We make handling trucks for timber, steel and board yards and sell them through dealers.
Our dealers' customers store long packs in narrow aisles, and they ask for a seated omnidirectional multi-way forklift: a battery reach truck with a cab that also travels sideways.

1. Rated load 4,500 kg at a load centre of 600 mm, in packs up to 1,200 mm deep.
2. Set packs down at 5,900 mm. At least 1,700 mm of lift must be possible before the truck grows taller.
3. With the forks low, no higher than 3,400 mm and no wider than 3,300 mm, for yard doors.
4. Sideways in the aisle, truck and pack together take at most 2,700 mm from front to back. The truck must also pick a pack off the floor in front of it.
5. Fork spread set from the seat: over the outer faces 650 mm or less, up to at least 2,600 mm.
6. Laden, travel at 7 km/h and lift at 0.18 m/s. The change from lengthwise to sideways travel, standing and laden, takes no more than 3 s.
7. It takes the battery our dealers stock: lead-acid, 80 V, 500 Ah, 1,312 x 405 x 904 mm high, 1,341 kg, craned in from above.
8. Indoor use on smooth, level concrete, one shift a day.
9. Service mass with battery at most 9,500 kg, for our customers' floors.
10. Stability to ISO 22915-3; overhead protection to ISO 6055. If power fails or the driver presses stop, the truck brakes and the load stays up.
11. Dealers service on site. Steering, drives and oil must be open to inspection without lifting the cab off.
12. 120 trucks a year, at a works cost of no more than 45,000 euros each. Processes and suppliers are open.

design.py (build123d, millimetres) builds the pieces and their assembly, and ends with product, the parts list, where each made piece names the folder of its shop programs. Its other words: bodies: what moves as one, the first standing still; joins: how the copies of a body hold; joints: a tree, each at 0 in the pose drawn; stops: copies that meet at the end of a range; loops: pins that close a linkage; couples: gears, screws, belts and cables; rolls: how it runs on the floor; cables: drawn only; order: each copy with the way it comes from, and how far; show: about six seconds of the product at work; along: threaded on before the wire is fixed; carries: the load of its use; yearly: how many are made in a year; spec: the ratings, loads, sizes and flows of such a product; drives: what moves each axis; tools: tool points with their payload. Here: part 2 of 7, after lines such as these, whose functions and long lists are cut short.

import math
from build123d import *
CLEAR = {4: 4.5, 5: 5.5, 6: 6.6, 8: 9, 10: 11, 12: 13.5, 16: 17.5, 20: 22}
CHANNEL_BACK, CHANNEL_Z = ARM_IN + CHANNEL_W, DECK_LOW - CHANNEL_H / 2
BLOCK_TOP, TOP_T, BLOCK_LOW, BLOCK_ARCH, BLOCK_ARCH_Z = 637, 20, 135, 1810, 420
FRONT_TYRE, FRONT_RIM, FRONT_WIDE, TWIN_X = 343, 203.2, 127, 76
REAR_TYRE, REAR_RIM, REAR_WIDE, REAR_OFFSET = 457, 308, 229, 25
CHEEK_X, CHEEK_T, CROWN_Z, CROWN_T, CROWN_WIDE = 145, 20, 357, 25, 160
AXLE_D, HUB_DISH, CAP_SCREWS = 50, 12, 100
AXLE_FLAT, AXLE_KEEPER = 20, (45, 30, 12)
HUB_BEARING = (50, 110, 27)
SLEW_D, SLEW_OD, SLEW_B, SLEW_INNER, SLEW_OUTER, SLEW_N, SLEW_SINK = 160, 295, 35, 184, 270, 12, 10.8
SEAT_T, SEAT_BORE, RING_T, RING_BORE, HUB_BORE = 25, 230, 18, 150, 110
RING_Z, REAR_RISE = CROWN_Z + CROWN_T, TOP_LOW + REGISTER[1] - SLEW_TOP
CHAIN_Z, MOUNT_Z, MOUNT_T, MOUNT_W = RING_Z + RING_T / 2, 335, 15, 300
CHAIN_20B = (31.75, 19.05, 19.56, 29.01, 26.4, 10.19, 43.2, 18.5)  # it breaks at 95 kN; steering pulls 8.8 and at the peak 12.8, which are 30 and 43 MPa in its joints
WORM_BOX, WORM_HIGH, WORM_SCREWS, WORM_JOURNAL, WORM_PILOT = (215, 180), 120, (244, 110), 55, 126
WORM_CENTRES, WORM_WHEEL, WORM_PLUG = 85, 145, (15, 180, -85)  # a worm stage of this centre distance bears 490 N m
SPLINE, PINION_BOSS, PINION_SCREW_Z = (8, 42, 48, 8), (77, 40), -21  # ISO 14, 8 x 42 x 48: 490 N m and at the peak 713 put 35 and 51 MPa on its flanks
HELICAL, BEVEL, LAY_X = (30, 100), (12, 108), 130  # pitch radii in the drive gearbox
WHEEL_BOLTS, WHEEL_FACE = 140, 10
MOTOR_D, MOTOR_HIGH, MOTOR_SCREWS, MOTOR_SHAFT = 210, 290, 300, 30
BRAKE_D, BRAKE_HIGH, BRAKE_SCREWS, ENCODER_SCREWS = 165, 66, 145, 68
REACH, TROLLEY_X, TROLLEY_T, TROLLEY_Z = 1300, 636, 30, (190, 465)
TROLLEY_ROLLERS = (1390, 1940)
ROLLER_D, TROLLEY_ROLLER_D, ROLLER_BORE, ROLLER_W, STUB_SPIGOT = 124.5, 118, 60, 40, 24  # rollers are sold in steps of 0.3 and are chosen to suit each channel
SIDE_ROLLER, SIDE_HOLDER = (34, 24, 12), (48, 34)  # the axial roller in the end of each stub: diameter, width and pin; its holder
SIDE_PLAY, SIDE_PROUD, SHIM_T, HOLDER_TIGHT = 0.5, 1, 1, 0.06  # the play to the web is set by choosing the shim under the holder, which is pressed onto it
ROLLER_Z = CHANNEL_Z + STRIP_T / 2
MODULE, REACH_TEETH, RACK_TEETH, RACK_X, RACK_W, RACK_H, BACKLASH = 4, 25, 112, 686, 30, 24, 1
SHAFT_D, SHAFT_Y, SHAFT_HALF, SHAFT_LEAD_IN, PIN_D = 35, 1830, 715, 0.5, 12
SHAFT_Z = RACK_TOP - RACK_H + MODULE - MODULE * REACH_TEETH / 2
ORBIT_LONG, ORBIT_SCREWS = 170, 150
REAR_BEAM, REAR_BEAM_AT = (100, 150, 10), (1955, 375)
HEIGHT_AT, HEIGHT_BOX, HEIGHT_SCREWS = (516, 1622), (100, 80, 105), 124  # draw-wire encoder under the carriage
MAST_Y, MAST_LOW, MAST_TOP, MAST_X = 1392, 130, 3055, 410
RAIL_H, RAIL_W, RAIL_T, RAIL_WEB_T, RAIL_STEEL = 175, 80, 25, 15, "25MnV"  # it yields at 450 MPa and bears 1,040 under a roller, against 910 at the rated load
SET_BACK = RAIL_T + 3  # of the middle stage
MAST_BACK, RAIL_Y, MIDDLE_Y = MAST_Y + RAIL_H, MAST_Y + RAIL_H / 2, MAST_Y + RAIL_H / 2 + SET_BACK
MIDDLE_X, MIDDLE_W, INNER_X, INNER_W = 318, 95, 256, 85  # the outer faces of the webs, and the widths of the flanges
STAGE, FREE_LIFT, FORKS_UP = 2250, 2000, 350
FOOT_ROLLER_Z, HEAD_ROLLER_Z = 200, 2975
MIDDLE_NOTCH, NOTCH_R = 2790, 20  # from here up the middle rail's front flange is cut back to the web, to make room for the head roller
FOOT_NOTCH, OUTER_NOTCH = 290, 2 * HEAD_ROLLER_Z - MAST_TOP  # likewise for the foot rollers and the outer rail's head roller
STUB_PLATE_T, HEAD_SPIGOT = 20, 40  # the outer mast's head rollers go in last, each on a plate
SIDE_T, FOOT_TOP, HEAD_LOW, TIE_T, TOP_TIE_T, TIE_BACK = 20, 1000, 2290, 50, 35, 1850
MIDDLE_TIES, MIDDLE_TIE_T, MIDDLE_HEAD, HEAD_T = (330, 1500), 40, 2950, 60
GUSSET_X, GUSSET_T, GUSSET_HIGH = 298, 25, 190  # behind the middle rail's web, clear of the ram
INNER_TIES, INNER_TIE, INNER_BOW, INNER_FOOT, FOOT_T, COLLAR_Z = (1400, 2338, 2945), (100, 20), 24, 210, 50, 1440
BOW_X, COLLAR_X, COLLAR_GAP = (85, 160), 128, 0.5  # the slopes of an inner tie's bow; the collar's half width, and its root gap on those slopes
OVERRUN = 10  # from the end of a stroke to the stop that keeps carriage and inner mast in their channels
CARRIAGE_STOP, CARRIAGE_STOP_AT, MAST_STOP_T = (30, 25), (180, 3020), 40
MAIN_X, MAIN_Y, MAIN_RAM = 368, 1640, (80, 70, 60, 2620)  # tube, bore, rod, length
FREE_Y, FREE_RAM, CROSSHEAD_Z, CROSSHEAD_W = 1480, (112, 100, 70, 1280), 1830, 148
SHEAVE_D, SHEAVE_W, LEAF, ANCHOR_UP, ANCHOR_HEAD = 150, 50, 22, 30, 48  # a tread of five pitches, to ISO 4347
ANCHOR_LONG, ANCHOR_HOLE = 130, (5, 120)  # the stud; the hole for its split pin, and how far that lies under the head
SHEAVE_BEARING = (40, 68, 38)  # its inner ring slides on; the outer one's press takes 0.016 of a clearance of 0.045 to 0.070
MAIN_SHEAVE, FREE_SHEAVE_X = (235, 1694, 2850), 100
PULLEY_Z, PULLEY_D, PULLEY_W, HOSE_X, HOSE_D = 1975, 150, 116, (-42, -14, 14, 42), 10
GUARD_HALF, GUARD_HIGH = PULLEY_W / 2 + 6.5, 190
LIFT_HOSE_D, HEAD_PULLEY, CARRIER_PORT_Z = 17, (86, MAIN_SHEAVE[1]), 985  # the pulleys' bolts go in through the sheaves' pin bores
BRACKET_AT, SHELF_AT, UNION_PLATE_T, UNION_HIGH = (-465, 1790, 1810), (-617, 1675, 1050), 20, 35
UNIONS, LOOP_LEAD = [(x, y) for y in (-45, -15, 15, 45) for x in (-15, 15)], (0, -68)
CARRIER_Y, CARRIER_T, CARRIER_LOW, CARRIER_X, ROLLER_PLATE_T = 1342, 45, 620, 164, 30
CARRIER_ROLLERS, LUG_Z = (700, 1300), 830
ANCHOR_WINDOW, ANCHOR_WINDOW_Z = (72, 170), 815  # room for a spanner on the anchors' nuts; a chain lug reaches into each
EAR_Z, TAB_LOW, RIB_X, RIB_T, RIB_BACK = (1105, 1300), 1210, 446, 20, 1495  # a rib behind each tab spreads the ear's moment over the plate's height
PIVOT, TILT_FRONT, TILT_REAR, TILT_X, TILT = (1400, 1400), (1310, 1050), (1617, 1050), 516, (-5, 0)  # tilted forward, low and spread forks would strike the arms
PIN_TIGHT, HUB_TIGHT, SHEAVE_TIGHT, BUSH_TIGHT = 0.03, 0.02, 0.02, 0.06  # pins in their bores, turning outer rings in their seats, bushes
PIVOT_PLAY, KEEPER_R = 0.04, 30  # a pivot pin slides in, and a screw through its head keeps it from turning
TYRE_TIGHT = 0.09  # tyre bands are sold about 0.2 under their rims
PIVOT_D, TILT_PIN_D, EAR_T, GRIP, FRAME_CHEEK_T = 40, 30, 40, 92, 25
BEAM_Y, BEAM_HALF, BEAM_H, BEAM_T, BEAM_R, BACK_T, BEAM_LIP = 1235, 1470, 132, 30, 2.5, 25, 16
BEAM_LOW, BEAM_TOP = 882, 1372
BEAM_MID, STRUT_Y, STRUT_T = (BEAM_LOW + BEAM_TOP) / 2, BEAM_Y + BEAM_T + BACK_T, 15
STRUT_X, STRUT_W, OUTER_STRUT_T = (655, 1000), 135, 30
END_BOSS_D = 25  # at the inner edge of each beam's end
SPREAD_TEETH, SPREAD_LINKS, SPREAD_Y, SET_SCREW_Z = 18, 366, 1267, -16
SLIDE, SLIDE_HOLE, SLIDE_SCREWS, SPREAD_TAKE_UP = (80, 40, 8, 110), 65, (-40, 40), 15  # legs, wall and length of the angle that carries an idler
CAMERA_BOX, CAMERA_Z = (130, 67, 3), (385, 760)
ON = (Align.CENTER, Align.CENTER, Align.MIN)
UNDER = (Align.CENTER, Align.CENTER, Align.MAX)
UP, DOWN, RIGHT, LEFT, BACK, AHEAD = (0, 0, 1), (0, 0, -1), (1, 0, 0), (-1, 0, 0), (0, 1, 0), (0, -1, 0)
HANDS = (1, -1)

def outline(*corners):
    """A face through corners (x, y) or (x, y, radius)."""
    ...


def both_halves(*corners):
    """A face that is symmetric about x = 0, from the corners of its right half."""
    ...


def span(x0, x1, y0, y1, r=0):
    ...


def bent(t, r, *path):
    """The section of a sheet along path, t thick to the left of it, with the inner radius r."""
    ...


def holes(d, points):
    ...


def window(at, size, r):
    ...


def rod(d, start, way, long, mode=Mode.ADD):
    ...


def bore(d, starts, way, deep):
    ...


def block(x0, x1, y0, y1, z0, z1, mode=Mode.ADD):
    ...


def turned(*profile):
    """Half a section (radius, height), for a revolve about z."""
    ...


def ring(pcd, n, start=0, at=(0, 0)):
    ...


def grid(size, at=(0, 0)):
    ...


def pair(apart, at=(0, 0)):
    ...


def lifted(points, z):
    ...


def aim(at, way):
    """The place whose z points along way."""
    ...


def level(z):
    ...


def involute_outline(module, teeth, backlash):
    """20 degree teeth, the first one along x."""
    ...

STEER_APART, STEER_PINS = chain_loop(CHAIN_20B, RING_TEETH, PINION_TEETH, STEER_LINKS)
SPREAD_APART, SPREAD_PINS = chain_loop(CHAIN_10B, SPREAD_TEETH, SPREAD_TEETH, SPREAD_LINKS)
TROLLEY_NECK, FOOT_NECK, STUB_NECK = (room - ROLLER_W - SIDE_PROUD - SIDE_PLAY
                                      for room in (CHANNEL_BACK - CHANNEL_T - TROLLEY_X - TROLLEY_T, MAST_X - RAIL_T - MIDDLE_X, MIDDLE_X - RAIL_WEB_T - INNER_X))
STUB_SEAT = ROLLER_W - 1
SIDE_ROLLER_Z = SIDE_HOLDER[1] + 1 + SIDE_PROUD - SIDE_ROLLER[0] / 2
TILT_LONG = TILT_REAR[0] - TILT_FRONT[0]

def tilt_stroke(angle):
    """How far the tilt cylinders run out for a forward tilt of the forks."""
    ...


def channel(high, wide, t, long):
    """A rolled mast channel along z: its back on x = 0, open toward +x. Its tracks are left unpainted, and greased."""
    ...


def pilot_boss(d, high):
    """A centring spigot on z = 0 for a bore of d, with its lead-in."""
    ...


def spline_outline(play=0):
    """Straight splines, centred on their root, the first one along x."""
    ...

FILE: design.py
def chain_link(chain, outer):
    pitch, roller, inside, over, high, pin, long, _ = chain
    with BuildPart() as link:
        for z in HANDS:
            with BuildSketch(Plane.XY.offset(z * (over / 2 + 0.1 if outer else inside / 2))):
                SlotCenterToCenter(pitch, high - 2 * outer)
            extrude(amount=z * (over - inside - 0.4 * outer) / 2)
        with Locations(*pair(pitch)):
            Cylinder(pin / 2 if outer else roller / 2, long if outer else inside)
            if not outer:
                Cylinder(pin / 2 + 0.1, long, mode=Mode.SUBTRACT)
    return link.part.solid()


def roller_chain(chain, pins):
    links = chain_link(chain, 0), chain_link(chain, 1)
    places = [Location((p + q) / 2, (0, 0, math.degrees(math.atan2(q.Y - p.Y, q.X - p.X)))) for p, q in zip(pins, pins[1:] + pins[:1])]
    return Part(Compound([links[k % 2].moved(place) for k, place in enumerate(places)]).wrapped)


def make_steering_chain():
    return roller_chain(CHAIN_20B, STEER_PINS)


def make_steering_gearmotor():
    """Helical worm gearmotor; its flange lies on z = 0."""
    (x, y), (plug_x, plug_y, plug_z) = (size / 2 for size in WORM_BOX), WORM_PLUG
    with BuildPart() as case:
        extrude(span(-x, x, -y, y, 22), -WORM_HIGH)
        extrude(span(-WORM_SCREWS[0] / 2 - 14, WORM_SCREWS[0] / 2 + 14, -70, 70, 14), -12)
        rod(WORM_PILOT, (0, 0, 0), UP, 6)
        rod(WORM_HIGH - 4, (WORM_CENTRES, y - 15, -WORM_HIGH / 2), BACK, 155)
        rod(90, (WORM_CENTRES, y + 140, -WORM_HIGH / 2), BACK, 18)
        block(plug_x - 20, plug_x + 20, plug_y - 30, plug_y + 30, plug_z, plug_z + 50)  # plug
        bore(WORM_JOURNAL + 0.1, [(0, 0, 8)], DOWN, 40)
        bore(WORM_WHEEL + 6, [(0, 0, -32)], DOWN, 50)
        bore(40.1, [(0, 0, -82)], DOWN, WORM_HIGH - 82)
        bore(CLEAR[10], lifted(grid(WORM_SCREWS), 0), DOWN, 12)
        bore(4, lifted(pair(ENCODER_SCREWS), -WORM_HIGH), UP, 12)
    return case.part


def make_steering_output():
    shoulder, r = CHAIN_Z - MOUNT_Z + CHAIN_20B[7] / 2 - PINION_BOSS[1], WORM_JOURNAL / 2
    with BuildPart() as shaft:
        revolve(turned((0, 1 - WORM_HIGH), (20, 1 - WORM_HIGH), (20, -81.9), (WORM_WHEEL / 2, -81.9), (WORM_WHEEL / 2, -32.1), (r, -32.1), (r, shoulder), (0, shoulder)), Axis.Z)
        extrude(level(shoulder) * spline_outline(), PINION_BOSS[1], dir=UP)
    return shaft.part


def make_encoder():
    """Sealed magnetic encoder that reads the end of a shaft."""
    with BuildPart() as case:
        with BuildSketch():
            SlotOverall(ENCODER_SCREWS + 14, 30)
            holes(CLEAR[4], pair(ENCODER_SCREWS))
        extrude(amount=4)
        Cylinder(27, 24, align=ON)
        rod(14, (0, 20, 13), BACK, 20)
    return case.part


def make_fork_crown():
    with BuildPart() as crown:
        with BuildSketch():
            Rectangle(2 * (CHEEK_X + CHEEK_T), CROWN_WIDE)
            Circle(112)
            Circle(170, mode=Mode.INTERSECT)  # to clear the chain
            holes(10, ring(SLEW_INNER, SLEW_N))
        extrude(amount=CROWN_T)
    return crown.part


def make_fork_cheek():
    high = CROWN_Z - FRONT_TYRE / 2
    with BuildPart() as cheek:
        with BuildSketch():
            add(both_halves((CROWN_WIDE / 2, high), (CROWN_WIDE / 2, high - 40), (60, -66, 58)))
            holes(AXLE_D, [(0, 0)])
            holes(8, ring(CAP_SCREWS, 4, 45))
        extrude(amount=CHEEK_T)
    return cheek.part


def make_front_axle():
    """Its head lies under the cap; the flat on its other end lies under the keeper."""
    half, r = CHEEK_X + CHEEK_T, AXLE_D / 2 - 0.01
    end = -half - AXLE_KEEPER[2]
    with BuildPart() as axle:
        revolve(turned((0, end), (r - 1, end), (r, end + 1), (r, half), (30, half), (30, half + 15), (29, half + 16), (0, half + 16)), Axis.Z)
        block(-r, r, AXLE_FLAT, r + 1, end, 1 - half, Mode.SUBTRACT)
    return axle.part


def make_axle_keeper():
    wide, high, t = AXLE_KEEPER
    with BuildPart() as keeper:
        extrude(span(-wide / 2, wide / 2, AXLE_FLAT + 0.5, AXLE_FLAT + 0.5 + high, 4), t)
    return keeper.part


def make_axle_cap():
    with BuildPart() as cap:
        revolve(turned((31, 0), (60, 0), (60, 6), (40, 6), (40, 26), (34, 32), (0, 32), (0, 16.2), (31, 16.2)), Axis.Z)
        bore(CLEAR[8], lifted(ring(CAP_SCREWS, 4, 45), 0), UP, 6)
    return cap.part


def make_front_hub():
    half, r, seat = FRONT_WIDE / 2, (FRONT_RIM + TYRE_TIGHT) / 2, (HUB_BEARING[1] - HUB_TIGHT) / 2
    floor = half - HUB_DISH
    end = [(48, floor - HUB_BEARING[2]), (seat, floor - HUB_BEARING[2]), (seat, floor - 1), (seat + 1, floor), (86, floor), (92, half), (r - 1, half), (r, half - 1)]
    with BuildPart() as hub:
        revolve(turned(*end, *[(x, -z) for x, z in reversed(end)]), Axis.Z)
    return hub.part


def tyre(d, rim, wide, shoulder):
    with BuildPart() as band:
        revolve(turned((rim / 2, -wide / 2), (rim / 2 + 12, -wide / 2), (rim / 2 + 14, 2 - wide / 2), (d / 2, 4 - wide / 2, shoulder), (d / 2, wide / 2 - 4, shoulder),
                       (rim / 2 + 14, wide / 2 - 2), (rim / 2 + 12, wide / 2), (rim / 2, wide / 2)), Axis.Z)
    return band.part


def make_front_tyre():
    return tyre(FRONT_TYRE, FRONT_RIM, FRONT_WIDE, 16)


def make_rear_tyre():
    return tyre(REAR_TYRE, REAR_RIM, REAR_WIDE, 28)


def bearing_ring(size, outer):
    """One ring of a sealed bearing (bore, outside, width); the rolling row is a ridge on the inner one."""
    bore_d, out, wide = size
    p, h, c = (bore_d + out) / 4, (out - bore_d) / 10, wide / 2
    with BuildPart() as part:
        if outer:
            revolve(turned((p + 0.05, 0), (out / 2 - 1, 0), (out / 2, 1), (out / 2, wide - 1), (out / 2 - 1, wide), (p + 0.05, wide), (p + 0.05, c + h), (p + 0.05 + h, c), (p + 0.05, c - h)), Axis.Z)
        else:
            revolve(turned((bore_d / 2, 0), (p, 0), (p, c - h), (p + h, c), (p, c + h), (p, wide), (bore_d / 2, wide)), Axis.Z)
    return part.part


def make_hub_bearing_outer():
    return bearing_ring(HUB_BEARING, True)


def make_hub_bearing_inner():
    return bearing_ring(HUB_BEARING, False)


def sleeve(bore_d, out, long):
    with BuildPart() as tube:
        Cylinder(out / 2, long, align=ON)
        Hole(bore_d / 2)
    return tube.part


HUB_REACH = FRONT_WIDE / 2 - HUB_DISH  # from a wheel's middle to the outer face of its bearings


def make_hub_spacer():
    return sleeve(AXLE_D + 0.5, 65, 2 * (HUB_REACH - HUB_BEARING[2]))


def make_twin_spacer():
    return sleeve(AXLE_D + 0.5, 65, 2 * (TWIN_X - HUB_REACH))


SHIM_X = CHEEK_X - SHIM_T - 0.1


def make_cheek_spacer():
    return sleeve(AXLE_D + 0.5, 65, SHIM_X - TWIN_X - HUB_REACH)


def make_shim_ring():
    return sleeve(50.1, 62, SHIM_T)


def chamfered_sleeve(bore_d, out, long):
    with BuildPart() as tube:
        add(sleeve(bore_d, out, long))
        chamfer(tube.edges().filter_by(GeomType.CIRCLE), 0.6)
    return tube.part


GEAR_TOP, GEAR_Z = RING_Z + REAR_RISE - REAR_TYRE / 2, 280  # heights over the rear axle


def make_drive_gearbox():
    """Helical and bevel gearbox; its origin is where the steering axis meets the wheel's axle."""
    inner = REAR_OFFSET - REAR_WIDE / 2 - 6
    with BuildPart() as case:
        with BuildSketch(Plane.XY.offset(GEAR_TOP - 16)):
            with Locations((-LAY_X / 2, 0)):
                SlotCenterToCenter(LAY_X, 218)
        extrude(amount=-67)
        rod(218, (0, 0, GEAR_TOP), DOWN, 16)
        add(level(GEAR_TOP) * pilot_boss(HUB_BORE, 22))
        extrude(span(-172, inner, -48, 48, 15), GEAR_TOP - 70)
        rod(2 * BEVEL[1] + 24, (inner, 0, 0), LEFT, 90)
        rod(140, (inner, 0, 0), RIGHT, WHEEL_FACE - 26 - inner)
        bore(2 * HELICAL[0] + 8, [(0, 0, GEAR_Z - 22)], UP, 36)
        bore(2 * HELICAL[1] + 6, [(-LAY_X, 0, GEAR_Z - 22)], UP, 36)
        bore(45.1, [(0, 0, GEAR_Z)], UP, GEAR_TOP + 22 - GEAR_Z)
        bore(36.1, [(-LAY_X, 0, 0)], UP, GEAR_Z)
        bore(2 * BEVEL[1] + 8, [(-LAY_X + 20, 0, 0)], LEFT, 55)
        bore(70.1, [(WHEEL_FACE, 0, 0)], LEFT, 185)
        bore(10, lifted(ring(SLEW_INNER, SLEW_N), GEAR_TOP), DOWN, 28)
    return case.part


def make_gearbox_input():
    with BuildPart() as shaft:
        rod(2 * HELICAL[0] - 0.5, (0, 0, GEAR_Z - 21.9), UP, 35.8)
        rod(45, (0, 0, GEAR_Z), UP, GEAR_TOP - GEAR_Z + 50)
        with BuildSketch(Plane.XY.offset(GEAR_TOP + 50)):
            RegularPolygon(13, 6)
        extrude(amount=-40, mode=Mode.SUBTRACT)
    return shaft.part


def make_gearbox_lay_shaft():
    with BuildPart() as shaft:
        revolve(turned((0, BEVEL[1] - 30), (BEVEL[0] * (BEVEL[1] - 30) / BEVEL[1] - 0.3, BEVEL[1] - 30), (BEVEL[0] - 0.3, BEVEL[1]), (BEVEL[0] - 0.3, BEVEL[1] + 8), (18, BEVEL[1] + 8), (18, GEAR_Z - 21.9),
                       (HELICAL[1] - 0.25, GEAR_Z - 21.9), (HELICAL[1] - 0.25, GEAR_Z + 13.9), (0, GEAR_Z + 13.9)), Axis.Z)
    return shaft.part


def make_gearbox_output():
    """Crown wheel, axle and wheel flange, along z."""
    crown = -LAY_X - BEVEL[0]
    with BuildPart() as shaft:
        revolve(turned((0, -174.9), (35, -174.9), (35, -164.9), (BEVEL[1], -164.9), (BEVEL[1], crown), (BEVEL[1] - 30, crown + 30 * BEVEL[0] / BEVEL[1]), (35, crown),
                       (35, WHEEL_FACE - 25.9), (90, WHEEL_FACE - 25.9), (90, WHEEL_FACE), (45, WHEEL_FACE), (45, WHEEL_FACE + 20), (0, WHEEL_FACE + 20)), Axis.Z)
        bore(16, lifted(ring(WHEEL_BOLTS, 6), WHEEL_FACE), DOWN, 25.9)
    return shaft.part


def make_rear_rim():
    inner, outer, r = REAR_OFFSET - REAR_WIDE / 2, REAR_OFFSET + REAR_WIDE / 2, (REAR_RIM + TYRE_TIGHT) / 2
    with BuildPart() as rim:
        revolve(turned((45.1, WHEEL_FACE), (r - 14, WHEEL_FACE), (r - 14, inner), (r, inner), (r, outer), (r - 12, outer), (r - 18, WHEEL_FACE + 16, 10), (45.1, WHEEL_FACE + 16)), Axis.Z)
        bore(CLEAR[16], lifted(ring(WHEEL_BOLTS, 6), WHEEL_FACE), UP, 16)
    return rim.part


def motor_case(d, high, flange, screw_circle, core):
    """An upright AC motor on a flange at z = 0, with cooling ribs and a terminal block."""
    with BuildPart() as case:
        with BuildSketch():
            RectangleRounded(flange, flange, 22)
            holes(CLEAR[12], ring(screw_circle, 4, 45))
        extrude(amount=15)
        Cylinder(d / 2 - 6, high, align=ON)
        with Locations(*[(0, 0, z) for z in range(40, high - 20, 40)]):
            Cylinder(d / 2, 14, align=ON)
        block(-45, 45, 10 - d / 2, -d / 2 - 25, high - 90, high - 30)
        bore(core + 1, [(0, 0, 45)], UP, high - 90)
        bore(MOTOR_SHAFT + 0.1, [(0, 0, 0)], UP, high)
    return case.part


def make_traction_stator():
    with BuildPart() as case:
        add(motor_case(MOTOR_D, MOTOR_HIGH, 246, MOTOR_SCREWS, 120))
        add(Rot(180, 0, 0) * pilot_boss(SEAT_BORE, 6))
        bore(MOTOR_SHAFT + 0.1, [(0, 0, 0)], DOWN, 6)
        bore(8, lifted(ring(BRAKE_SCREWS, 3, 90), MOTOR_HIGH), DOWN, 20)
    return case.part


def make_traction_rotor():
    socket = REAR_TYRE / 2 + GEAR_TOP + 50 - BLOCK_TOP
    with BuildPart() as rotor:
        rod(MOTOR_SHAFT, (0, 0, socket), UP, MOTOR_HIGH + BRAKE_HIGH - 1 - socket)
        rod(120, (0, 0, 45.1), UP, MOTOR_HIGH - 90.2)
        block(0, MOTOR_SHAFT / 2 + 3, -4, 4, MOTOR_HIGH + 2, MOTOR_HIGH + 28)  # key
        with BuildSketch(Plane.XY.offset(socket)):
            RegularPolygon(12.8, 6)
        extrude(amount=-36)
    return rotor.part


def make_brake():
    with BuildPart() as body:
        rod(BRAKE_D, (0, 0, 11), UP, BRAKE_HIGH - 11)
        for p in lifted(ring(BRAKE_SCREWS, 3, 90), 0):
            rod(13, p, UP, 12)
        bore(49, [(0, 0, 0)], UP, BRAKE_HIGH)
        bore(8.4, lifted(ring(BRAKE_SCREWS, 3, 90), 0), UP, BRAKE_HIGH)
        bore(4, lifted(pair(ENCODER_SCREWS), BRAKE_HIGH), DOWN, 12)
    return body.part


def make_brake_disc():
    with BuildPart() as disc:
        Cylinder(65, 11, align=ON)
        Cylinder(24, 30, align=ON)
        Hole(MOTOR_SHAFT / 2)
        block(0, MOTOR_SHAFT / 2 + 3.3, -4, 4, 0, 30, Mode.SUBTRACT)
    return disc.part


# ---------------------------------------------------------------- reach trolley
def make_trolley_side():
    nose, tail = TROLLEY_ROLLERS[0] - 78, TROLLEY_ROLLERS[1] + 70
    with BuildPart() as plate:
        with BuildSketch():
            add(outline((nose, CHANNEL_Z - 70, 60), (MAST_Y + 30, TROLLEY_Z[0] - 10), (tail, TROLLEY_Z[0] - 10, 40), (tail, TROLLEY_Z[1], 20), (nose, TROLLEY_Z[1], 70)))
            holes(STUB_SPIGOT, [(y, ROLLER_Z) for y in TROLLEY_ROLLERS])
            holes(SHAFT_D + 4, [(SHAFT_Y, SHAFT_Z)])
            holes(9, pair(240, (SHAFT_Y - 30, CHANNEL_Z - 100)))  # to hold it down for boring
        extrude(amount=TROLLEY_T)
    return plate.part


def make_trolley_web():
    with BuildPart() as web:
        extrude(span(MAST_X + SIDE_T, TROLLEY_X, TROLLEY_Z[0], TROLLEY_Z[1] - SIDE_T), SIDE_T)
    return web.part


TROLLEY_WEBS = (1430, 1690)


def make_trolley_lid():
    with BuildPart() as lid:
        with BuildSketch():
            add(span(MAST_X + SIDE_T, TROLLEY_X, TROLLEY_WEBS[0] - 10, TROLLEY_WEBS[1] + 30))
            holes(6, pair(HEIGHT_SCREWS, HEIGHT_AT))
        extrude(amount=SIDE_T)
    return lid.part


def make_height_encoder():
    """Its wire runs up to the carriage and gives the height of the forks over both lifts."""
    long, wide, high = HEIGHT_BOX
    with BuildPart() as case:
        with BuildSketch():
            RectangleRounded(HEIGHT_SCREWS + 18, wide, 6)
            holes(CLEAR[6], pair(HEIGHT_SCREWS))
        extrude(amount=6)
        extrude(span(-long / 2, long / 2, -wide / 2, wide / 2, 10), high)
        rod(14, (0, 0, high), UP, 12)
    return case.part


def box_tube(wide, high, wall, long):
    with BuildPart() as tube:
        with BuildSketch():
            RectangleRounded(wide, high, 2 * wall)
            window((0, 0), (wide - 2 * wall, high - 2 * wall), wall)
        extrude(amount=long)
    return tube.part


def make_trolley_beam():
    with BuildPart() as beam:
        add(box_tube(*REAR_BEAM, 2 * TROLLEY_X))
        bore(8, [(0, -REAR_BEAM[1] / 2, TROLLEY_X)], BACK, REAR_BEAM[2])  # vent
    return beam.part


def stub_axle(neck, collar, spigot_d=STUB_SPIGOT, spigot_long=18):
    end = neck + STUB_SEAT
    r, spigot, seat, floor = ROLLER_BORE / 2 + 0.01, spigot_d / 2 - 0.1, SIDE_HOLDER[0] / 2, end - SIDE_HOLDER[1] - SHIM_T
    with BuildPart() as stub:
        revolve(turned((0, -spigot_long), (spigot - 1, -spigot_long), (spigot, 1 - spigot_long), (spigot, 0), (collar / 2, 0), (collar / 2, neck), (r, neck), (r, end - 1), (r - 1, end),
                       (seat + 0.5, end), (seat, end - 0.5), (seat, floor), (0, floor)), Axis.Z)
    return stub.part


def make_trolley_stub():
    return stub_axle(TROLLEY_NECK, 76)


def make_roller_stub():
    return stub_axle(STUB_NECK, 88, spigot_long=RAIL_WEB_T - 3)


def make_foot_stub():
    """Its neck reaches from the middle rail's web into the outer channel."""
    return stub_axle(FOOT_NECK, 88, spigot_long=RAIL_WEB_T - 3)


def head_stub_blank():
    return stub_axle(STUB_NECK, 88, HEAD_SPIGOT, STUB_PLATE_T - 1)


def make_head_stub():
    with BuildPart() as stub:
        add(head_stub_blank())
        Hole(8)
    return stub.part


def make_side_roller_holder():
    (d, wide, pin), (out, long) = SIDE_ROLLER, SIDE_HOLDER
    with BuildPart() as holder:
        Cylinder((out + HOLDER_TIGHT) / 2, long, align=ON)
        chamfer(holder.edges().group_by(Axis.Z)[0], 1)
        bore(d + 1, [(-wide / 2 - 0.1, 0, SIDE_ROLLER_Z)], RIGHT, wide + 0.2)
        rod(pin, (-wide / 2 - 1, 0, SIDE_ROLLER_Z), RIGHT, wide + 2)
    return holder.part


def make_side_roller():
    """It runs on the channel's web and takes the side load."""
    d, wide, pin = SIDE_ROLLER
    return chamfered_sleeve(pin + 0.06, d, wide)


def make_side_roller_shim():
    return sleeve(35, 45, SHIM_T)


def make_roller_outer():
    return bearing_ring((ROLLER_BORE, ROLLER_D, ROLLER_W), True)


def make_roller_inner():
    return bearing_ring((ROLLER_BORE, ROLLER_D, ROLLER_W), False)


def make_trolley_roller_outer():
    return bearing_ring((ROLLER_BORE, TROLLEY_ROLLER_D, ROLLER_W), True)


def make_trolley_roller_inner():
    return bearing_ring((ROLLER_BORE, TROLLEY_ROLLER_D, ROLLER_W), False)


PINION_HUB = TROLLEY_X + TROLLEY_T + 1.5
PINION_PIN, ORBIT_PIN = RACK_X - 8, -MAST_X + ORBIT_LONG + 16


def make_cross_shaft():
    with BuildPart() as shaft:
        Cylinder(SHAFT_D / 2, 2 * SHAFT_HALF)
        chamfer(shaft.edges().filter_by(GeomType.CIRCLE), SHAFT_LEAD_IN)
        bore(PIN_D, [(-SHAFT_D, 0, z) for z in (-PINION_PIN, ORBIT_PIN, PINION_PIN)], RIGHT, 2 * SHAFT_D)
    return shaft.part


def make_reach_pinion():
    hub = RACK_X + 1 - PINION_HUB
    with BuildPart() as pinion:
        extrude(involute_outline(MODULE, REACH_TEETH, BACKLASH / 2), RACK_W - 2)
        rod(64, (0, 0, 0), DOWN, hub)
        bore(SHAFT_D + 0.05, [(0, 0, -hub)], UP, hub + RACK_W)
        chamfer(pinion.edges().filter_by(GeomType.CIRCLE).sort_by(SortBy.RADIUS)[:2], 1)
        bore(PIN_D, [(-40, 0, PINION_PIN - RACK_X - 1)], RIGHT, 80)
    return pinion.part


def make_cross_pin():
    with BuildPart() as pin:
        Cylinder(PIN_D / 2 + 0.02, 60, align=ON)  # over its grooves
        chamfer(pin.edges().filter_by(GeomType.CIRCLE), 0.8)
    return pin.part


def make_shaft_bush():
    return chamfered_sleeve(SHAFT_D + 0.06 + BUSH_TIGHT, SHAFT_D + 4 + BUSH_TIGHT, TROLLEY_T)  # pressed in, it keeps 0.06 of play


def make_reach_motor():
    """Hollow-shaft orbital oil motor with a counterbalance valve and a position sensor."""
    with BuildPart() as case:
        with BuildSketch():
            RectangleRounded(134, 134, 14)
            holes(CLEAR[12], ring(ORBIT_SCREWS, 4, 45))
        extrude(amount=16)
        Cylinder(62, ORBIT_LONG, align=ON)
        block(-30, 30, 50, 95, 80, 160)
        Hole(30.05)
        bore(100, [(0, 0, 60)], UP, 60)
    return case.part


def make_reach_motor_output():
    with BuildPart() as shaft:
        rod(60, (0, 0, 2), UP, ORBIT_LONG + 30)
        rod(99, (0, 0, 60.1), UP, 59.8)
        Hole(SHAFT_D / 2 + 0.025)
        chamfer(shaft.edges().filter_by(GeomType.CIRCLE).sort_by(SortBy.RADIUS)[:2], 1.5)
        bore(PIN_D, [(-40, 0, ORBIT_PIN + MAST_X)], RIGHT, 80)
    return shaft.part


# ---------------------------------------------------------------- mast
def make_outer_rail():
    return channel(RAIL_H, RAIL_W, RAIL_T, OUTER_NOTCH - MAST_LOW)


def make_rail_head():  # a whole rail is too long for the mill, so its top is a piece of its own, butt-welded on and ground flush
    """The head roller takes the place of its rear flange."""
    long = MAST_TOP - OUTER_NOTCH
    with BuildPart() as head:
        add(channel(RAIL_H, RAIL_W, RAIL_T, long))
        block(RAIL_T, RAIL_W, RAIL_H / 2 - RAIL_T, RAIL_H / 2, 0, long, Mode.SUBTRACT)
        bore(CLEAR[16], [(0, SET_BACK, long / 2)], RIGHT, RAIL_T)
    return head.part


def make_stub_plate():
    """It stands in the outer rail's notch and bears on the front flange, which takes the roller's load; a bolt draws it to the web."""
    with BuildPart() as plate:
        with BuildSketch():
            add(span(MAST_Y + RAIL_T, MAST_BACK, OUTER_NOTCH, MAST_TOP - 5, 5))
            holes(HEAD_SPIGOT, [(MIDDLE_Y, HEAD_ROLLER_Z)])
        extrude(amount=STUB_PLATE_T)
    return plate.part


def rail_web(y, stubs):
    with BuildPart() as web:
        with BuildSketch():
            add(span(y - RAIL_H / 2 + RAIL_T, y + RAIL_H / 2 - RAIL_T, MAST_LOW, MAST_TOP))
            holes(STUB_SPIGOT, stubs)
        extrude(amount=RAIL_WEB_T)
    return web.part


def rail_flange(web, wide, foot_notch=False, head_notch=False):
    """Drawn in (x, z), evenly about the web whose outer face is at web. The foot is notched on the outer side, the head on the inner."""
    inside = web - RAIL_WEB_T
    near, far = ((web + inside + k * wide) / 2 for k in (-1, 1))
    foot = [(web, MAST_LOW), (web, FOOT_NOTCH, NOTCH_R), (far, FOOT_NOTCH)] if foot_notch else [(far, MAST_LOW)]
    head = [(inside, MAST_TOP), (inside, MIDDLE_NOTCH, NOTCH_R), (near, MIDDLE_NOTCH)] if head_notch else [(near, MAST_TOP)]
    with BuildPart() as flange:
        extrude(outline((near, MAST_LOW), *foot, (far, MAST_TOP), *head), RAIL_T)
    return flange.part


def make_middle_web():
    return rail_web(MIDDLE_Y, [(RAIL_Y, FOOT_ROLLER_Z), (RAIL_Y, HEAD_ROLLER_Z)])


def make_middle_front_flange():
    return rail_flange(MIDDLE_X, MIDDLE_W, foot_notch=True, head_notch=True)


def make_middle_rear_flange():
    return rail_flange(MIDDLE_X, MIDDLE_W)


def make_inner_web():
    return rail_web(RAIL_Y, [(MIDDLE_Y, FOOT_ROLLER_Z)])


def make_inner_front_flange():
    return rail_flange(INNER_X, INNER_W)


def make_inner_rear_flange():
    return rail_flange(INNER_X, INNER_W, foot_notch=True)


MAST_OUT, HOSE_R = MAST_X + SIDE_T, PULLEY_D / 2 - 8 + HOSE_D / 2


def make_mast_sole():
    with BuildPart() as sole:
        with BuildSketch():
            add(both_halves((160, MAST_Y + 40, 60), (215, MAST_Y), (MAST_OUT, MAST_Y), (MAST_OUT, SHAFT_Y - 40)))
            window((0, 1660), (360, 100), 40)
            holes(CLEAR[16], pair(2 * MAIN_X, (0, MAIN_Y)))
        extrude(amount=25)
    return sole.part


def make_mast_foot():
    beam = REAR_BEAM_AT[0] - REAR_BEAM[0] / 2
    with BuildPart() as plate:
        with BuildSketch():
            add(outline((MAST_Y + 20, MAST_LOW), (beam, MAST_LOW), (beam, TROLLEY_Z[1]), (TIE_BACK, TROLLEY_Z[1]), (TIE_BACK, FOOT_TOP), (MAST_BACK - 40, FOOT_TOP), (MAST_BACK - 40, 520), (MAST_Y + 20, TROLLEY_Z[1])))
            holes(SHAFT_D + 10, [(SHAFT_Y, SHAFT_Z)])
            holes(12, ring(ORBIT_SCREWS, 4, 45, (SHAFT_Y, SHAFT_Z)))
        extrude(amount=SIDE_T)
    return plate.part


HEAD_SCREWS = [(1675, 2345), (1715, 2345)]


def make_head_side():
    near, far, top = MAST_Y + 8, TIE_BACK - 25, MAST_TOP - TOP_TIE_T
    with BuildPart() as plate:
        with BuildSketch():
            add(outline((near, HEAD_LOW), (far, HEAD_LOW), (far, top), (near, top), (near, 2890), (1735, 2908, 40), (1735, 2440, 70), (1560, 2410), (near, 2382)))
            holes(14, [(1620, HEAD_SCREWS[0][1])])
            holes(12, HEAD_SCREWS)
            window((1515, 2330), (60, 20), 8)
            window((MIDDLE_Y, HEAD_ROLLER_Z), (44, 50), 20)  # for the head roller's bolt
        extrude(amount=SIDE_T)
    return plate.part


def make_outer_tie():
    inner, horn = MAIN_SHEAVE[1] + 35, MAIN_X - 3  # the horn before the ram clears the middle rail's rear flange
    edge, tip = MAIN_X - 38, MAIN_Y + 25  # the horn behind it reaches round the barrel and holds it, clear of the middle ties
    with BuildPart() as tie:
        with BuildSketch():
            add(both_halves((edge, inner, 20), (edge, tip), (horn, tip), (horn, MAST_BACK), (MAST_OUT, MAST_BACK), (MAST_OUT, TIE_BACK, 20), (280, TIE_BACK), (140, TIE_BACK + 22)))  # it bows round the hoses
            holes(MAIN_RAM[0] + 2, pair(2 * MAIN_X, (0, MAIN_Y)))
            holes(CLEAR[20], pair(2 * MAIN_SHEAVE[0], (0, MAIN_SHEAVE[1] + SHEAVE_D / 2)))
            window((0, inner), (240, 2 * (HEAD_PULLEY[1] + HOSE_R + 18 - inner)), 12)  # for the hoses
        extrude(amount=TIE_T)
    return tie.part


def make_top_tie():
    """In front it ends flush with the head's sides, where the carriage's ribs pass 16 away."""
    with BuildPart() as tie:
        extrude(both_halves((MAST_X, 1785, 20), (MAST_X, MAST_Y + 8), (MAST_OUT, MAST_Y + 8), (MAST_OUT, 1520, 100), (MAST_OUT + 20, 1630, 100), (MAST_OUT + 15, TIE_BACK, 20)), TOP_TIE_T)
    return tie.part

def union_holes(at):
    holes(18, [(at[0] + x, at[1] + y) for x, y in UNIONS])
    holes(8, [(at[0] + LOOP_LEAD[0], at[1] + LOOP_LEAD[1])])


def make_hose_bracket():
    """Its arm lies along the outer rail, inside the carriage's way."""
    x, y = BRACKET_AT[:2]
    with BuildPart() as bracket:
        with BuildSketch():
            add(outline((-MAST_X, MAST_Y + 50), (-MAST_X, MAST_BACK), (-MAST_X - 4, MAST_BACK + 20), (-MAST_X - 4, y + 62, 8), (x - 32, y + 62, 8), (x - 32, y - 80, 8), (-MAST_X - 26, y - 110, 30), (-MAST_X - 26, MAST_BACK),
                        (-MAST_OUT, RIB_BACK + 20), (-MAST_OUT, MAST_Y + 50)))
            union_holes(BRACKET_AT)
        extrude(amount=UNION_PLATE_T)
    return bracket.part


def make_hose_union():
    """A straight bulkhead union with a nut at its upper end; its hexagon bears on z = 0."""
    with BuildPart() as union:
        with BuildSketch():
            RegularPolygon(12, 6, major_radius=False)
        extrude(amount=8)
        Cylinder(9, 20, align=ON)
        with BuildSketch(Plane.XY.offset(20)):
            RegularPolygon(11, 6, major_radius=False)
        extrude(amount=UNION_HIGH - 20)
        Cylinder(9, UNION_PLATE_T + 15, align=UNDER)
        Hole(5)
    return union.part


MIDDLE_BACK, MIDDLE_IN = MAST_BACK + SET_BACK, INNER_X + 22


def make_middle_tie():
    with BuildPart() as tie:
        extrude(both_halves((MIDDLE_IN, 1655, 15), (MIDDLE_IN, MIDDLE_BACK), (324, MIDDLE_BACK), (324, 1705, 30)), MIDDLE_TIE_T)
    return tie.part


def make_middle_head():
    with BuildPart() as head:
        with BuildSketch():
            add(both_halves((MIDDLE_IN, 1632, 15), (MIDDLE_IN, MIDDLE_BACK), (MAST_X - 5, MIDDLE_BACK), (MAST_X - 5, 1695, 20), (320, 1745, 20)))
            holes(CLEAR[16], pair(2 * MAIN_X, (0, MAIN_Y)))
        extrude(amount=HEAD_T)
        bore(8, [(*p, 0) for hand in HANDS for p in pair(60, (hand * HEAD_PULLEY[0], HEAD_PULLEY[1]))], UP, 20)
    return head.part


def make_head_gusset():
    """It carries the sheave's overhang down the rail; its edge leaves the way free for the sheave's pin."""
    low = MIDDLE_HEAD - GUSSET_HIGH
    with BuildPart() as gusset:
        extrude(outline((MIDDLE_BACK, low), (MIDDLE_BACK + 15, low), (1650, 2872, 60), (1720, MIDDLE_HEAD - 22), (1720, MIDDLE_HEAD), (MIDDLE_BACK, MIDDLE_HEAD)), GUSSET_T)
    return gusset.part


def make_mast_stop():
    """The inner mast's foot meets it from below."""
    with BuildPart() as stop:
        extrude(outline((INNER_X + 8, MIDDLE_BACK), (324, MIDDLE_BACK), (324, 1645, 10), (INNER_X + 8, 1645, 10)), MAST_STOP_T)
    return stop.part


def make_sheave_cheek():
    high = MIDDLE_HEAD - MAIN_SHEAVE[2]
    with BuildPart() as cheek:
        with BuildSketch():
            add(both_halves((45, high), (45, -45, 40)))
            holes(PIVOT_D, [(0, 0)])
            holes(6, [(-KEEPER_R, 0)])
        extrude(amount=SIDE_T)
    return cheek.part


def make_inner_tie():
    (high, t), (knee, foot) = INNER_TIE, BOW_X
    with BuildPart() as tie:
        extrude(bent(t, 2 * t, (-INNER_X + 6, 0), (-foot, 0), (-knee, INNER_BOW), (knee, INNER_BOW), (foot, 0), (INNER_X - 6, 0)), high)
    return tie.part


def make_inner_head_tie():
    with BuildPart() as tie:
        add(make_inner_tie())
        bore(16, [(hand * CARRIAGE_STOP_AT[0], 0, CARRIAGE_STOP_AT[1] - INNER_TIES[-1]) for hand in HANDS], BACK, INNER_TIE[1])
    return tie.part


def make_carriage_stop():
    """Bolted to the head tie once the carriage is in; a roller plate meets it from below."""
    return sleeve(17, *CARRIAGE_STOP)


def make_inner_foot():
    """It reaches into both rails."""
    tip, web, near, far = INNER_X - (RAIL_WEB_T + INNER_W) / 2 - 1, INNER_X - RAIL_WEB_T, MAST_Y + RAIL_T + 1.5, MAST_BACK - RAIL_T - 0.5
    with BuildPart() as foot:
        with BuildSketch():
            add(both_halves((web, near, 5), (web, far, 5), (tip, far), (tip, MAST_BACK), (INNER_X, MAST_BACK), (INNER_X, MIDDLE_BACK + 4), (MIDDLE_IN - 4, MIDDLE_BACK + 12), (MIDDLE_IN - 4, 1645, 15)))
            holes(CLEAR[16], [(0, FREE_Y)])
            holes(CLEAR[20], pair(2 * MAIN_SHEAVE[0], (0, MAIN_SHEAVE[1] - SHEAVE_D / 2)))
        extrude(amount=FOOT_T)
    return foot.part


def make_cylinder_collar():
    """Open in front, where the hoses hang. Its back follows the tie's bow and is welded to it from end to end, past both chain anchors."""
    back, slope = MAST_BACK + INNER_BOW, math.atan2(INNER_BOW, BOW_X[1] - BOW_X[0])
    knee = BOW_X[0] - COLLAR_GAP / math.sin(slope)
    with BuildPart() as collar:
        with BuildSketch():
            add(both_halves((70, FREE_Y - 35, 10), (70, FREE_Y + 25), (COLLAR_X, FREE_Y + 40), (COLLAR_X, back - (COLLAR_X - knee) * math.tan(slope)), (knee, back, 2 * INNER_TIE[1])))
            holes(FREE_RAM[0] + 1, [(0, FREE_Y)])
            holes(CLEAR[20], pair(2 * FREE_SHEAVE_X, (0, FREE_Y + SHEAVE_D / 2)))
            window((0, FREE_Y + 80), (110, 26), 10)  # for the hoses
        extrude(amount=25)
    return collar.part


def ram_barrel(size, stroke):
    """A single-acting lift cylinder that stands on z = 0, with its burst valve."""
    tube, inside, ram, long = size
    with BuildPart() as barrel:
        revolve(turned((0, 0), (tube / 2, 0), (tube / 2, long - 4), (tube / 2 - 4, long), (ram / 2 + 0.05, long), (ram / 2 + 0.05, 100 + stroke), (inside / 2, 100 + stroke), (inside / 2, 40), (0, 40)), Axis.Z)
        bore(19, [(0, tube / 2, 20)], AHEAD, 16)  # port
        bore(16, [(0, 0, 0)], UP, 30)
    return barrel.part


def ram_rod(size, long):
    """From the underside of its piston."""
    _, inside, ram, _ = size
    with BuildPart() as plunger:
        revolve(turned((0, 0), (inside / 2 - 0.05, 0), (inside / 2 - 0.05, 60), (ram / 2, 60), (ram / 2, long), (0, long)), Axis.Z)
    return plunger.part


def make_main_barrel():
    return ram_barrel(MAIN_RAM, STAGE)


def make_main_rod():
    long = MIDDLE_HEAD - MAST_LOW - 40
    with BuildPart() as plunger:
        add(ram_rod(MAIN_RAM, long))
        bore(16, [(0, 0, long)], DOWN, 36)
    return plunger.part


def make_free_barrel():
    return ram_barrel(FREE_RAM, FREE_LIFT / 2)


FREE_LOW = INNER_FOOT + FOOT_T
FREE_PISTON = FREE_LOW + 40 + FORKS_UP / 2


def make_free_rod():
    eye = CROSSHEAD_Z - FREE_PISTON
    with BuildPart() as plunger:
        add(ram_rod(FREE_RAM, eye - 35))
        extrude(Plane.YZ * span(-40, 40, eye - 40, eye + 45, 12), CROSSHEAD_W / 2, both=True)
        bore(PIVOT_D, [(-CROSSHEAD_W / 2, 0, eye)], RIGHT, CROSSHEAD_W)
        bore(8, lifted(pair(60), eye + 45), DOWN, 18)
        bore(6, [(0, 0, eye)], BACK, 40)
    return plunger.part


def make_sheave():
    half, tread, seat = SHEAVE_W / 2, (SHEAVE_D - LEAF) / 2, (SHEAVE_BEARING[1] - SHEAVE_TIGHT) / 2
    wide = SHEAVE_BEARING[2] / 2
    with BuildPart() as sheave:
        revolve(turned((seat - 3, -half), (tread + 10, -half), (tread + 10, 5 - half), (tread, 5 - half), (tread, half - 5), (tread + 10, half - 5), (tread + 10, half),
                       (seat + 1, half), (seat, half - 1), (seat, -wide), (seat - 3, -wide)), Axis.Z)
    return sheave.part


def make_sheave_bearing_outer():
    return bearing_ring(SHEAVE_BEARING, True)


def make_sheave_bearing_inner():
    return bearing_ring(SHEAVE_BEARING, False)


SHEAVE_GAP = GRIP - 2 * SIDE_T
SHEAVE_SPACER = (SHEAVE_GAP - SHEAVE_BEARING[2] - 0.6) / 2


def make_sheave_spacer():
    return sleeve(PIVOT_D + 0.5, 52, SHEAVE_SPACER)


CLIPS = {30: (28.6, 1.5), 40: (37.5, 1.75)}  # DIN 471: groove and thickness
CLIP_PLAY = 1  # welded cheeks stray by 0.5


def headed_pin(d, grip, fit=PIN_TIGHT, collar=5):
    """Its head lies under z = 0; a circlip closes the grip."""
    r, (groove, t), seat = (d + fit) / 2, CLIPS[d], grip + CLIP_PLAY
    with BuildPart() as pin:
        revolve(turned((0, -8), (r + collar - 1, -8), (r + collar, -7), (r + collar, 0), (r, 0), (r, seat), (groove / 2, seat), (groove / 2, seat + t + 0.1), (r, seat + t + 0.1),
                       (r, grip + 7), (r - 1, grip + 8), (2.3, grip + 8), (0, grip + 4)), Axis.Z)
    return pin.part


def make_pivot_pin():
    with BuildPart() as pin:
        add(headed_pin(PIVOT_D, GRIP, -PIVOT_PLAY, 18))
        bore(CLEAR[6], [(KEEPER_R, 0, 0)], DOWN, 8)
    return pin.part


def make_tilt_pin():
    return headed_pin(TILT_PIN_D, GRIP)


CROSSHEAD_GRIP, PIN_SEAT = CROSSHEAD_W + 2 * SHEAVE_GAP, 5


def make_crosshead_pin():
    """It slides in; a set screw in a seat at its middle keeps it from turning."""
    with BuildPart() as pin:
        add(headed_pin(PIVOT_D, CROSSHEAD_GRIP, -PIVOT_PLAY))
        bore(CLEAR[6], [(PIVOT_D / 2, 0, CROSSHEAD_GRIP / 2)], LEFT, PIN_SEAT)
        with Locations(aim((PIVOT_D / 2 - PIN_SEAT, 0, CROSSHEAD_GRIP / 2), LEFT)):
            Cone(CLEAR[6] / 2, 0, 0.3 * CLEAR[6], align=ON, mode=Mode.SUBTRACT)  # the drill's point
    return pin.part


def circlip(d):
    groove, t = CLIPS[d]
    with BuildPart() as clip:
        with BuildSketch():
            with Locations((0, 0.8)):
                Circle(groove / 2 + 3.6)
            add(span(-8, 8, -groove / 2 - 6, -groove / 3, 2))
            holes(groove, [(0, 0)])
            holes(2.5, pair(11, (0, -groove / 2 - 2.8)))
            add(span(-2.8, 2.8, -groove, 0), mode=Mode.SUBTRACT)
        extrude(amount=t)
    return clip.part


def make_chain_anchor():
    """Anchor bolt of a leaf chain; the top of its plate is z = 0. A full nut of class 10 sets the chain's length and is proved at 260 kN; a lock nut and a split pin follow it."""
    top = ANCHOR_UP + ANCHOR_HEAD
    with BuildPart() as anchor:
        extrude(Plane.YZ * outline((-13, ANCHOR_UP), (13, ANCHOR_UP), (13, top, 12), (-13, top, 12)), 18, both=True)
        rod(20, (0, 0, ANCHOR_UP), DOWN, ANCHOR_LONG)
        rod(9, (-20, 0, top - 13), RIGHT, 40)
        bore(ANCHOR_HOLE[0], [(0, -10, ANCHOR_UP - ANCHOR_HOLE[1])], BACK, 20)
    return anchor.part


def make_split_pin():
    """Half-round wire folded to an eye, whose foot lies on z = 0; behind the stud its legs are bent apart."""
    r, stud = 0.45 * ANCHOR_HOLE[0], 20
    with BuildPart() as pin:
        with BuildSketch():
            Circle(r)
            split(bisect_by=Plane.YZ)
        with BuildLine(Plane.XZ):
            Line((0, 0), (0, -stud))
            bend = JernArc((0, -stud), (0, -1), r + 1, 70)
            PolarLine(bend @ 1, 8, direction=bend % 1)
        sweep()
        mirror(about=Plane.YZ)
        rod(2 * r, (0, 0, 0), UP, 2)
        with Locations(aim((0, 0, 2 * r + 0.5), BACK)):
            Cylinder(2 * r, 2 * r + 0.2)
            Hole(r)
    return pin.part


def make_pulley_guard():
    half, high = GUARD_HALF, GUARD_HIGH
    with BuildPart() as guard:
        extrude(Plane.XZ * bent(6, 8, (-half, high), (-half, 0), (half, 0), (half, high)), 40, both=True)
        bore(CLEAR[8], lifted(pair(60), 0), UP, 6)
        bore(16.5, [(-half, 0, PULLEY_Z - CROSSHEAD_Z - 45)], RIGHT, 2 * half)
    return guard.part


def make_hose_pulley():
    half, r = PULLEY_W / 2, PULLEY_D / 2
    rim = [p for x in HOSE_X for p in ((r + 4, x - 10), (r - 8, x - 10), (r - 8, x + 10), (r + 4, x + 10))]
    with BuildPart() as pulley:
        revolve(turned((12.1, -half), (r + 4, -half), *rim, (r + 4, half), (12.1, half)), Axis.Z)
    return pulley.part


def make_pulley_sleeve():
    return sleeve(16.5, 24, PULLEY_W + 1)


# ---------------------------------------------------------------- lift carriage
CARRIER_BACK, EAR_BLOCK_T = CARRIER_Y + CARRIER_T, TILT_X - EAR_T / 2 - RIB_X - RIB_T
CAMERA_SCREWS = [(x, z) for x in (-40, 40) for z in (CARRIER_LOW + 25, CAMERA_Z[1] - 25)]


def make_carrier_plate():
    x = CARRIER_X + ROLLER_PLATE_T
    with BuildPart() as plate:
        with BuildSketch():
            add(both_halves((x, CARRIER_LOW), (x, 725), (560, 725), (560, 795), (x, 795, 20), (x, 900, 20), (460, 900), (460, TAB_LOW, 20), (555, TAB_LOW), (555, EAR_Z[1]),
                            (460, EAR_Z[1], 20), (460, 1360), (452, 1368), (452, 1435)))
            window((0, BEAM_MID), (170, 130), 30)
            window((0, 1320), (300, 110), 30)
            window((0, CARRIER_PORT_Z), (130, 60), 20)
            for at in pair(2 * FREE_SHEAVE_X, (0, ANCHOR_WINDOW_Z)):
                window(at, ANCHOR_WINDOW, 15)
        extrude(amount=CARRIER_T)
        bore(6, lifted(CAMERA_SCREWS, CARRIER_T), DOWN, 18)
    return plate.part


def make_carrier_rib():
    with BuildPart() as rib:
        extrude(outline((CARRIER_BACK, 910), (CARRIER_BACK + 20, 910), (RIB_BACK, EAR_Z[0] - 25, 40), (RIB_BACK, EAR_Z[1] + 10, 20), (CARRIER_BACK + 33, 1360), (CARRIER_BACK, 1360)), RIB_T)
    return rib.part


def make_ear_block():
    """It fills the room between rib and ear."""
    with BuildPart() as filler:
        extrude(span(CARRIER_BACK, RIB_BACK - 8, *EAR_Z), EAR_BLOCK_T)
    return filler.part


def make_roller_plate():
    back, ledge = MAST_BACK - 10, CARRIAGE_STOP_AT[1] - CARRIAGE_STOP[0] / 2 - OVERRUN - (FREE_LIFT - FORKS_UP)
    with BuildPart() as plate:
        with BuildSketch():
            add(outline((CARRIER_BACK, CARRIER_LOW), (back, CARRIER_LOW, 40), (back, ledge), (back - 32, ledge, 4), (back - 32, 1385, 20), (CARRIER_BACK, 1385)))
            holes(STUB_SPIGOT, [(RAIL_Y, z) for z in CARRIER_ROLLERS])
        extrude(amount=ROLLER_PLATE_T)
    return plate.part


def make_chain_lug():
    """Its tongue is welded into the plate's window, so that the seams lie 35 from the anchor."""
    near, far = (FREE_SHEAVE_X + k * (ANCHOR_WINDOW[0] - 1) / 2 for k in (-1, 1))
    with BuildPart() as lug:
        with BuildSketch():
            add(outline((near, CARRIER_Y + 10), (far, CARRIER_Y + 10), (far, CARRIER_BACK), (CARRIER_X, CARRIER_BACK), (CARRIER_X, 1470), (near, 1435, 10)))
            holes(CLEAR[20], [(FREE_SHEAVE_X, FREE_Y - SHEAVE_D / 2)])
        extrude(amount=25)
    return lug.part


def make_carrier_ear():
    (py, pz), (ty, tz) = PIVOT, TILT_REAR
    with BuildPart() as ear:
        with BuildSketch():
            add(outline((CARRIER_BACK, EAR_Z[0]), (ty - 34, EAR_Z[0], 10), (ty - 34, tz - 34, 30), (ty + 45, tz - 34, 30), (ty + 45, 1190, 40), (py + 95, 1305, 60), (py + 42, pz + 42, 38),
                        (py - 42, pz + 42, 38), (py - 42, 1330), (CARRIER_BACK, 1305)))
            holes(PIVOT_D + 4, [PIVOT])
            holes(TILT_PIN_D, [TILT_REAR])
            holes(9, [(1440, 1160), (1580, 1160)])  # to hold it down for boring
        extrude(amount=EAR_T)
    return ear.part


def make_pivot_bush():
    return chamfered_sleeve(PIVOT_D + 0.02 + BUSH_TIGHT, PIVOT_D + 4 + BUSH_TIGHT, EAR_T)  # pressed in, it keeps 0.06 of play on its pin


def make_tilt_barrel():
    """Along z from its rear pin, which lies along x."""
    low, high = 100 + tilt_stroke(TILT[1]), 140 + tilt_stroke(TILT[0])
    with BuildPart() as barrel:
        rod(82, (0, 0, 52), UP, 185)
        extrude(Plane.YZ * outline((-28, -28, 26), (28, -28, 26), (28, 60), (-28, 60)), GRIP / 2, both=True)
        block(-EAR_T / 2 - 1, EAR_T / 2 + 1, -40, 40, -40, 44, Mode.SUBTRACT)
        for z in (80, 180):
            rod(22, (0, -30, z), AHEAD, 16)
        bore(TILT_PIN_D + 0.08, [(-GRIP / 2, 0, 0)], RIGHT, GRIP)
        bore(70, [(0, 0, low)], UP, high - low)
        bore(35.1, [(0, 0, high)], UP, 100)
    return barrel.part


def make_tilt_rod():
    with BuildPart() as plunger:
        rod(69.9, (0, 0, 100), UP, 40)
        rod(35, (0, 0, 140), UP, TILT_LONG - 160)
        rod(56, (-EAR_T / 2, 0, TILT_LONG), RIGHT, EAR_T)
        bore(TILT_PIN_D + 0.08, [(-EAR_T / 2, 0, TILT_LONG)], RIGHT, EAR_T)
    return plunger.part


def make_camera_box():
    (wide, deep, t), (low, high) = CAMERA_BOX, CAMERA_Z
    with BuildPart() as box:
        extrude(Plane.XY.offset(low) * bent(t, 4, (-wide / 2, 0), (-wide / 2, -deep), (wide / 2, -deep), (wide / 2, 0)), high - low)
        with BuildSketch(Plane.XZ.offset(deep)):
            with Locations((0, low + 50)):
                RectangleRounded(60, 46, 10)
            with Locations(*CAMERA_SCREWS):
                Circle(CLEAR[6] / 2)
            with Locations(*pair(84, (0, low + 50))):
                Circle(CLEAR[5] / 2)
        extrude(amount=-t, mode=Mode.SUBTRACT)
    return box.part


def make_camera_spacer():
    return sleeve(CLEAR[6], 12, CAMERA_BOX[1] - CAMERA_BOX[2])


def make_camera():
    with BuildPart() as camera:
        extrude(span(-50, 50, -30, 30, 8), -45)
        rod(30, (-8, 0, 0), UP, 6)
        rod(10, (19, 0, 0), UP, 3)
        bore(5, lifted(pair(84), 0), DOWN, 12)
    return camera.part


# ---------------------------------------------------------------- wide carriage and forks
def make_beam():
    with BuildPart() as beam:
        extrude(span(0, BEAM_H, 0, BEAM_T, BEAM_R), BEAM_HALF, both=True)
    return beam.part


def make_end_boss():
    """It lies across the beam's end; the head of its screw stands proud in front and keeps the fork on."""
    with BuildPart() as boss:
        Cylinder(END_BOSS_D / 2, BEAM_T + BACK_T, align=UNDER)
        Hole(6, 32)
    return boss.part


def make_shaft_washer():
    return sleeve(13, 37, 3)


def make_beam_back():
    with BuildPart() as bar:
        Box(BEAM_H - BEAM_LIP, BACK_T, 2 * BEAM_HALF, align=(Align.MIN, Align.MIN, Align.CENTER))
    return bar.part


STRUT_HALF, GAP_HALF = (BEAM_TOP - BEAM_LOW) / 2 - 40, (BEAM_TOP - BEAM_LOW) / 2 - BEAM_H


def waisted(half, waist):
    return both_halves((half, -STRUT_HALF), (half, -GAP_HALF), (half - waist, 0, 300), (half, GAP_HALF), (half, STRUT_HALF))


def make_strut():
    with BuildPart() as strut:
        extrude(waisted(STRUT_W / 2, 10), OUTER_STRUT_T)
    return strut.part


END_STRUT_X = 1360
IDLER_SLOT = SPREAD_APART / 2 - END_STRUT_X  # its inner end
STRUT_HOLDS = [(-30, -45), (-30, 45)]  # to hold it down for milling


def end_strut_blank():
    with BuildPart() as strut:
        extrude(waisted(88, 12), OUTER_STRUT_T)
    return strut.part


def make_end_strut():
    with BuildPart() as strut:
        add(end_strut_blank())
        with BuildSketch():
            with Locations((IDLER_SLOT + SPREAD_TAKE_UP / 2, 0)):
                SlotCenterToCenter(SPREAD_TAKE_UP, CLEAR[16])
            with Locations(*STRUT_HOLDS):
                Circle(4.5)
        extrude(amount=OUTER_STRUT_T, mode=Mode.SUBTRACT)
    return strut.part


def make_idler_slide():
    """The two screws in the carriage's end draw it outward; the idler's bolt then clamps it."""
    long, short, t, high = SLIDE
    with BuildPart() as slide:
        extrude(outline((0, 0), (long, 0), (long, t), (t, t), (t, short), (0, short)), high / 2, both=True)
        bore(16.5, [(SLIDE_HOLE, 0, 0)], BACK, t)
        bore(10, [(0, STRUT_Y - SPREAD_Y, z) for z in SLIDE_SCREWS], RIGHT, t)
    return slide.part


SPREAD_SCREWS = 106
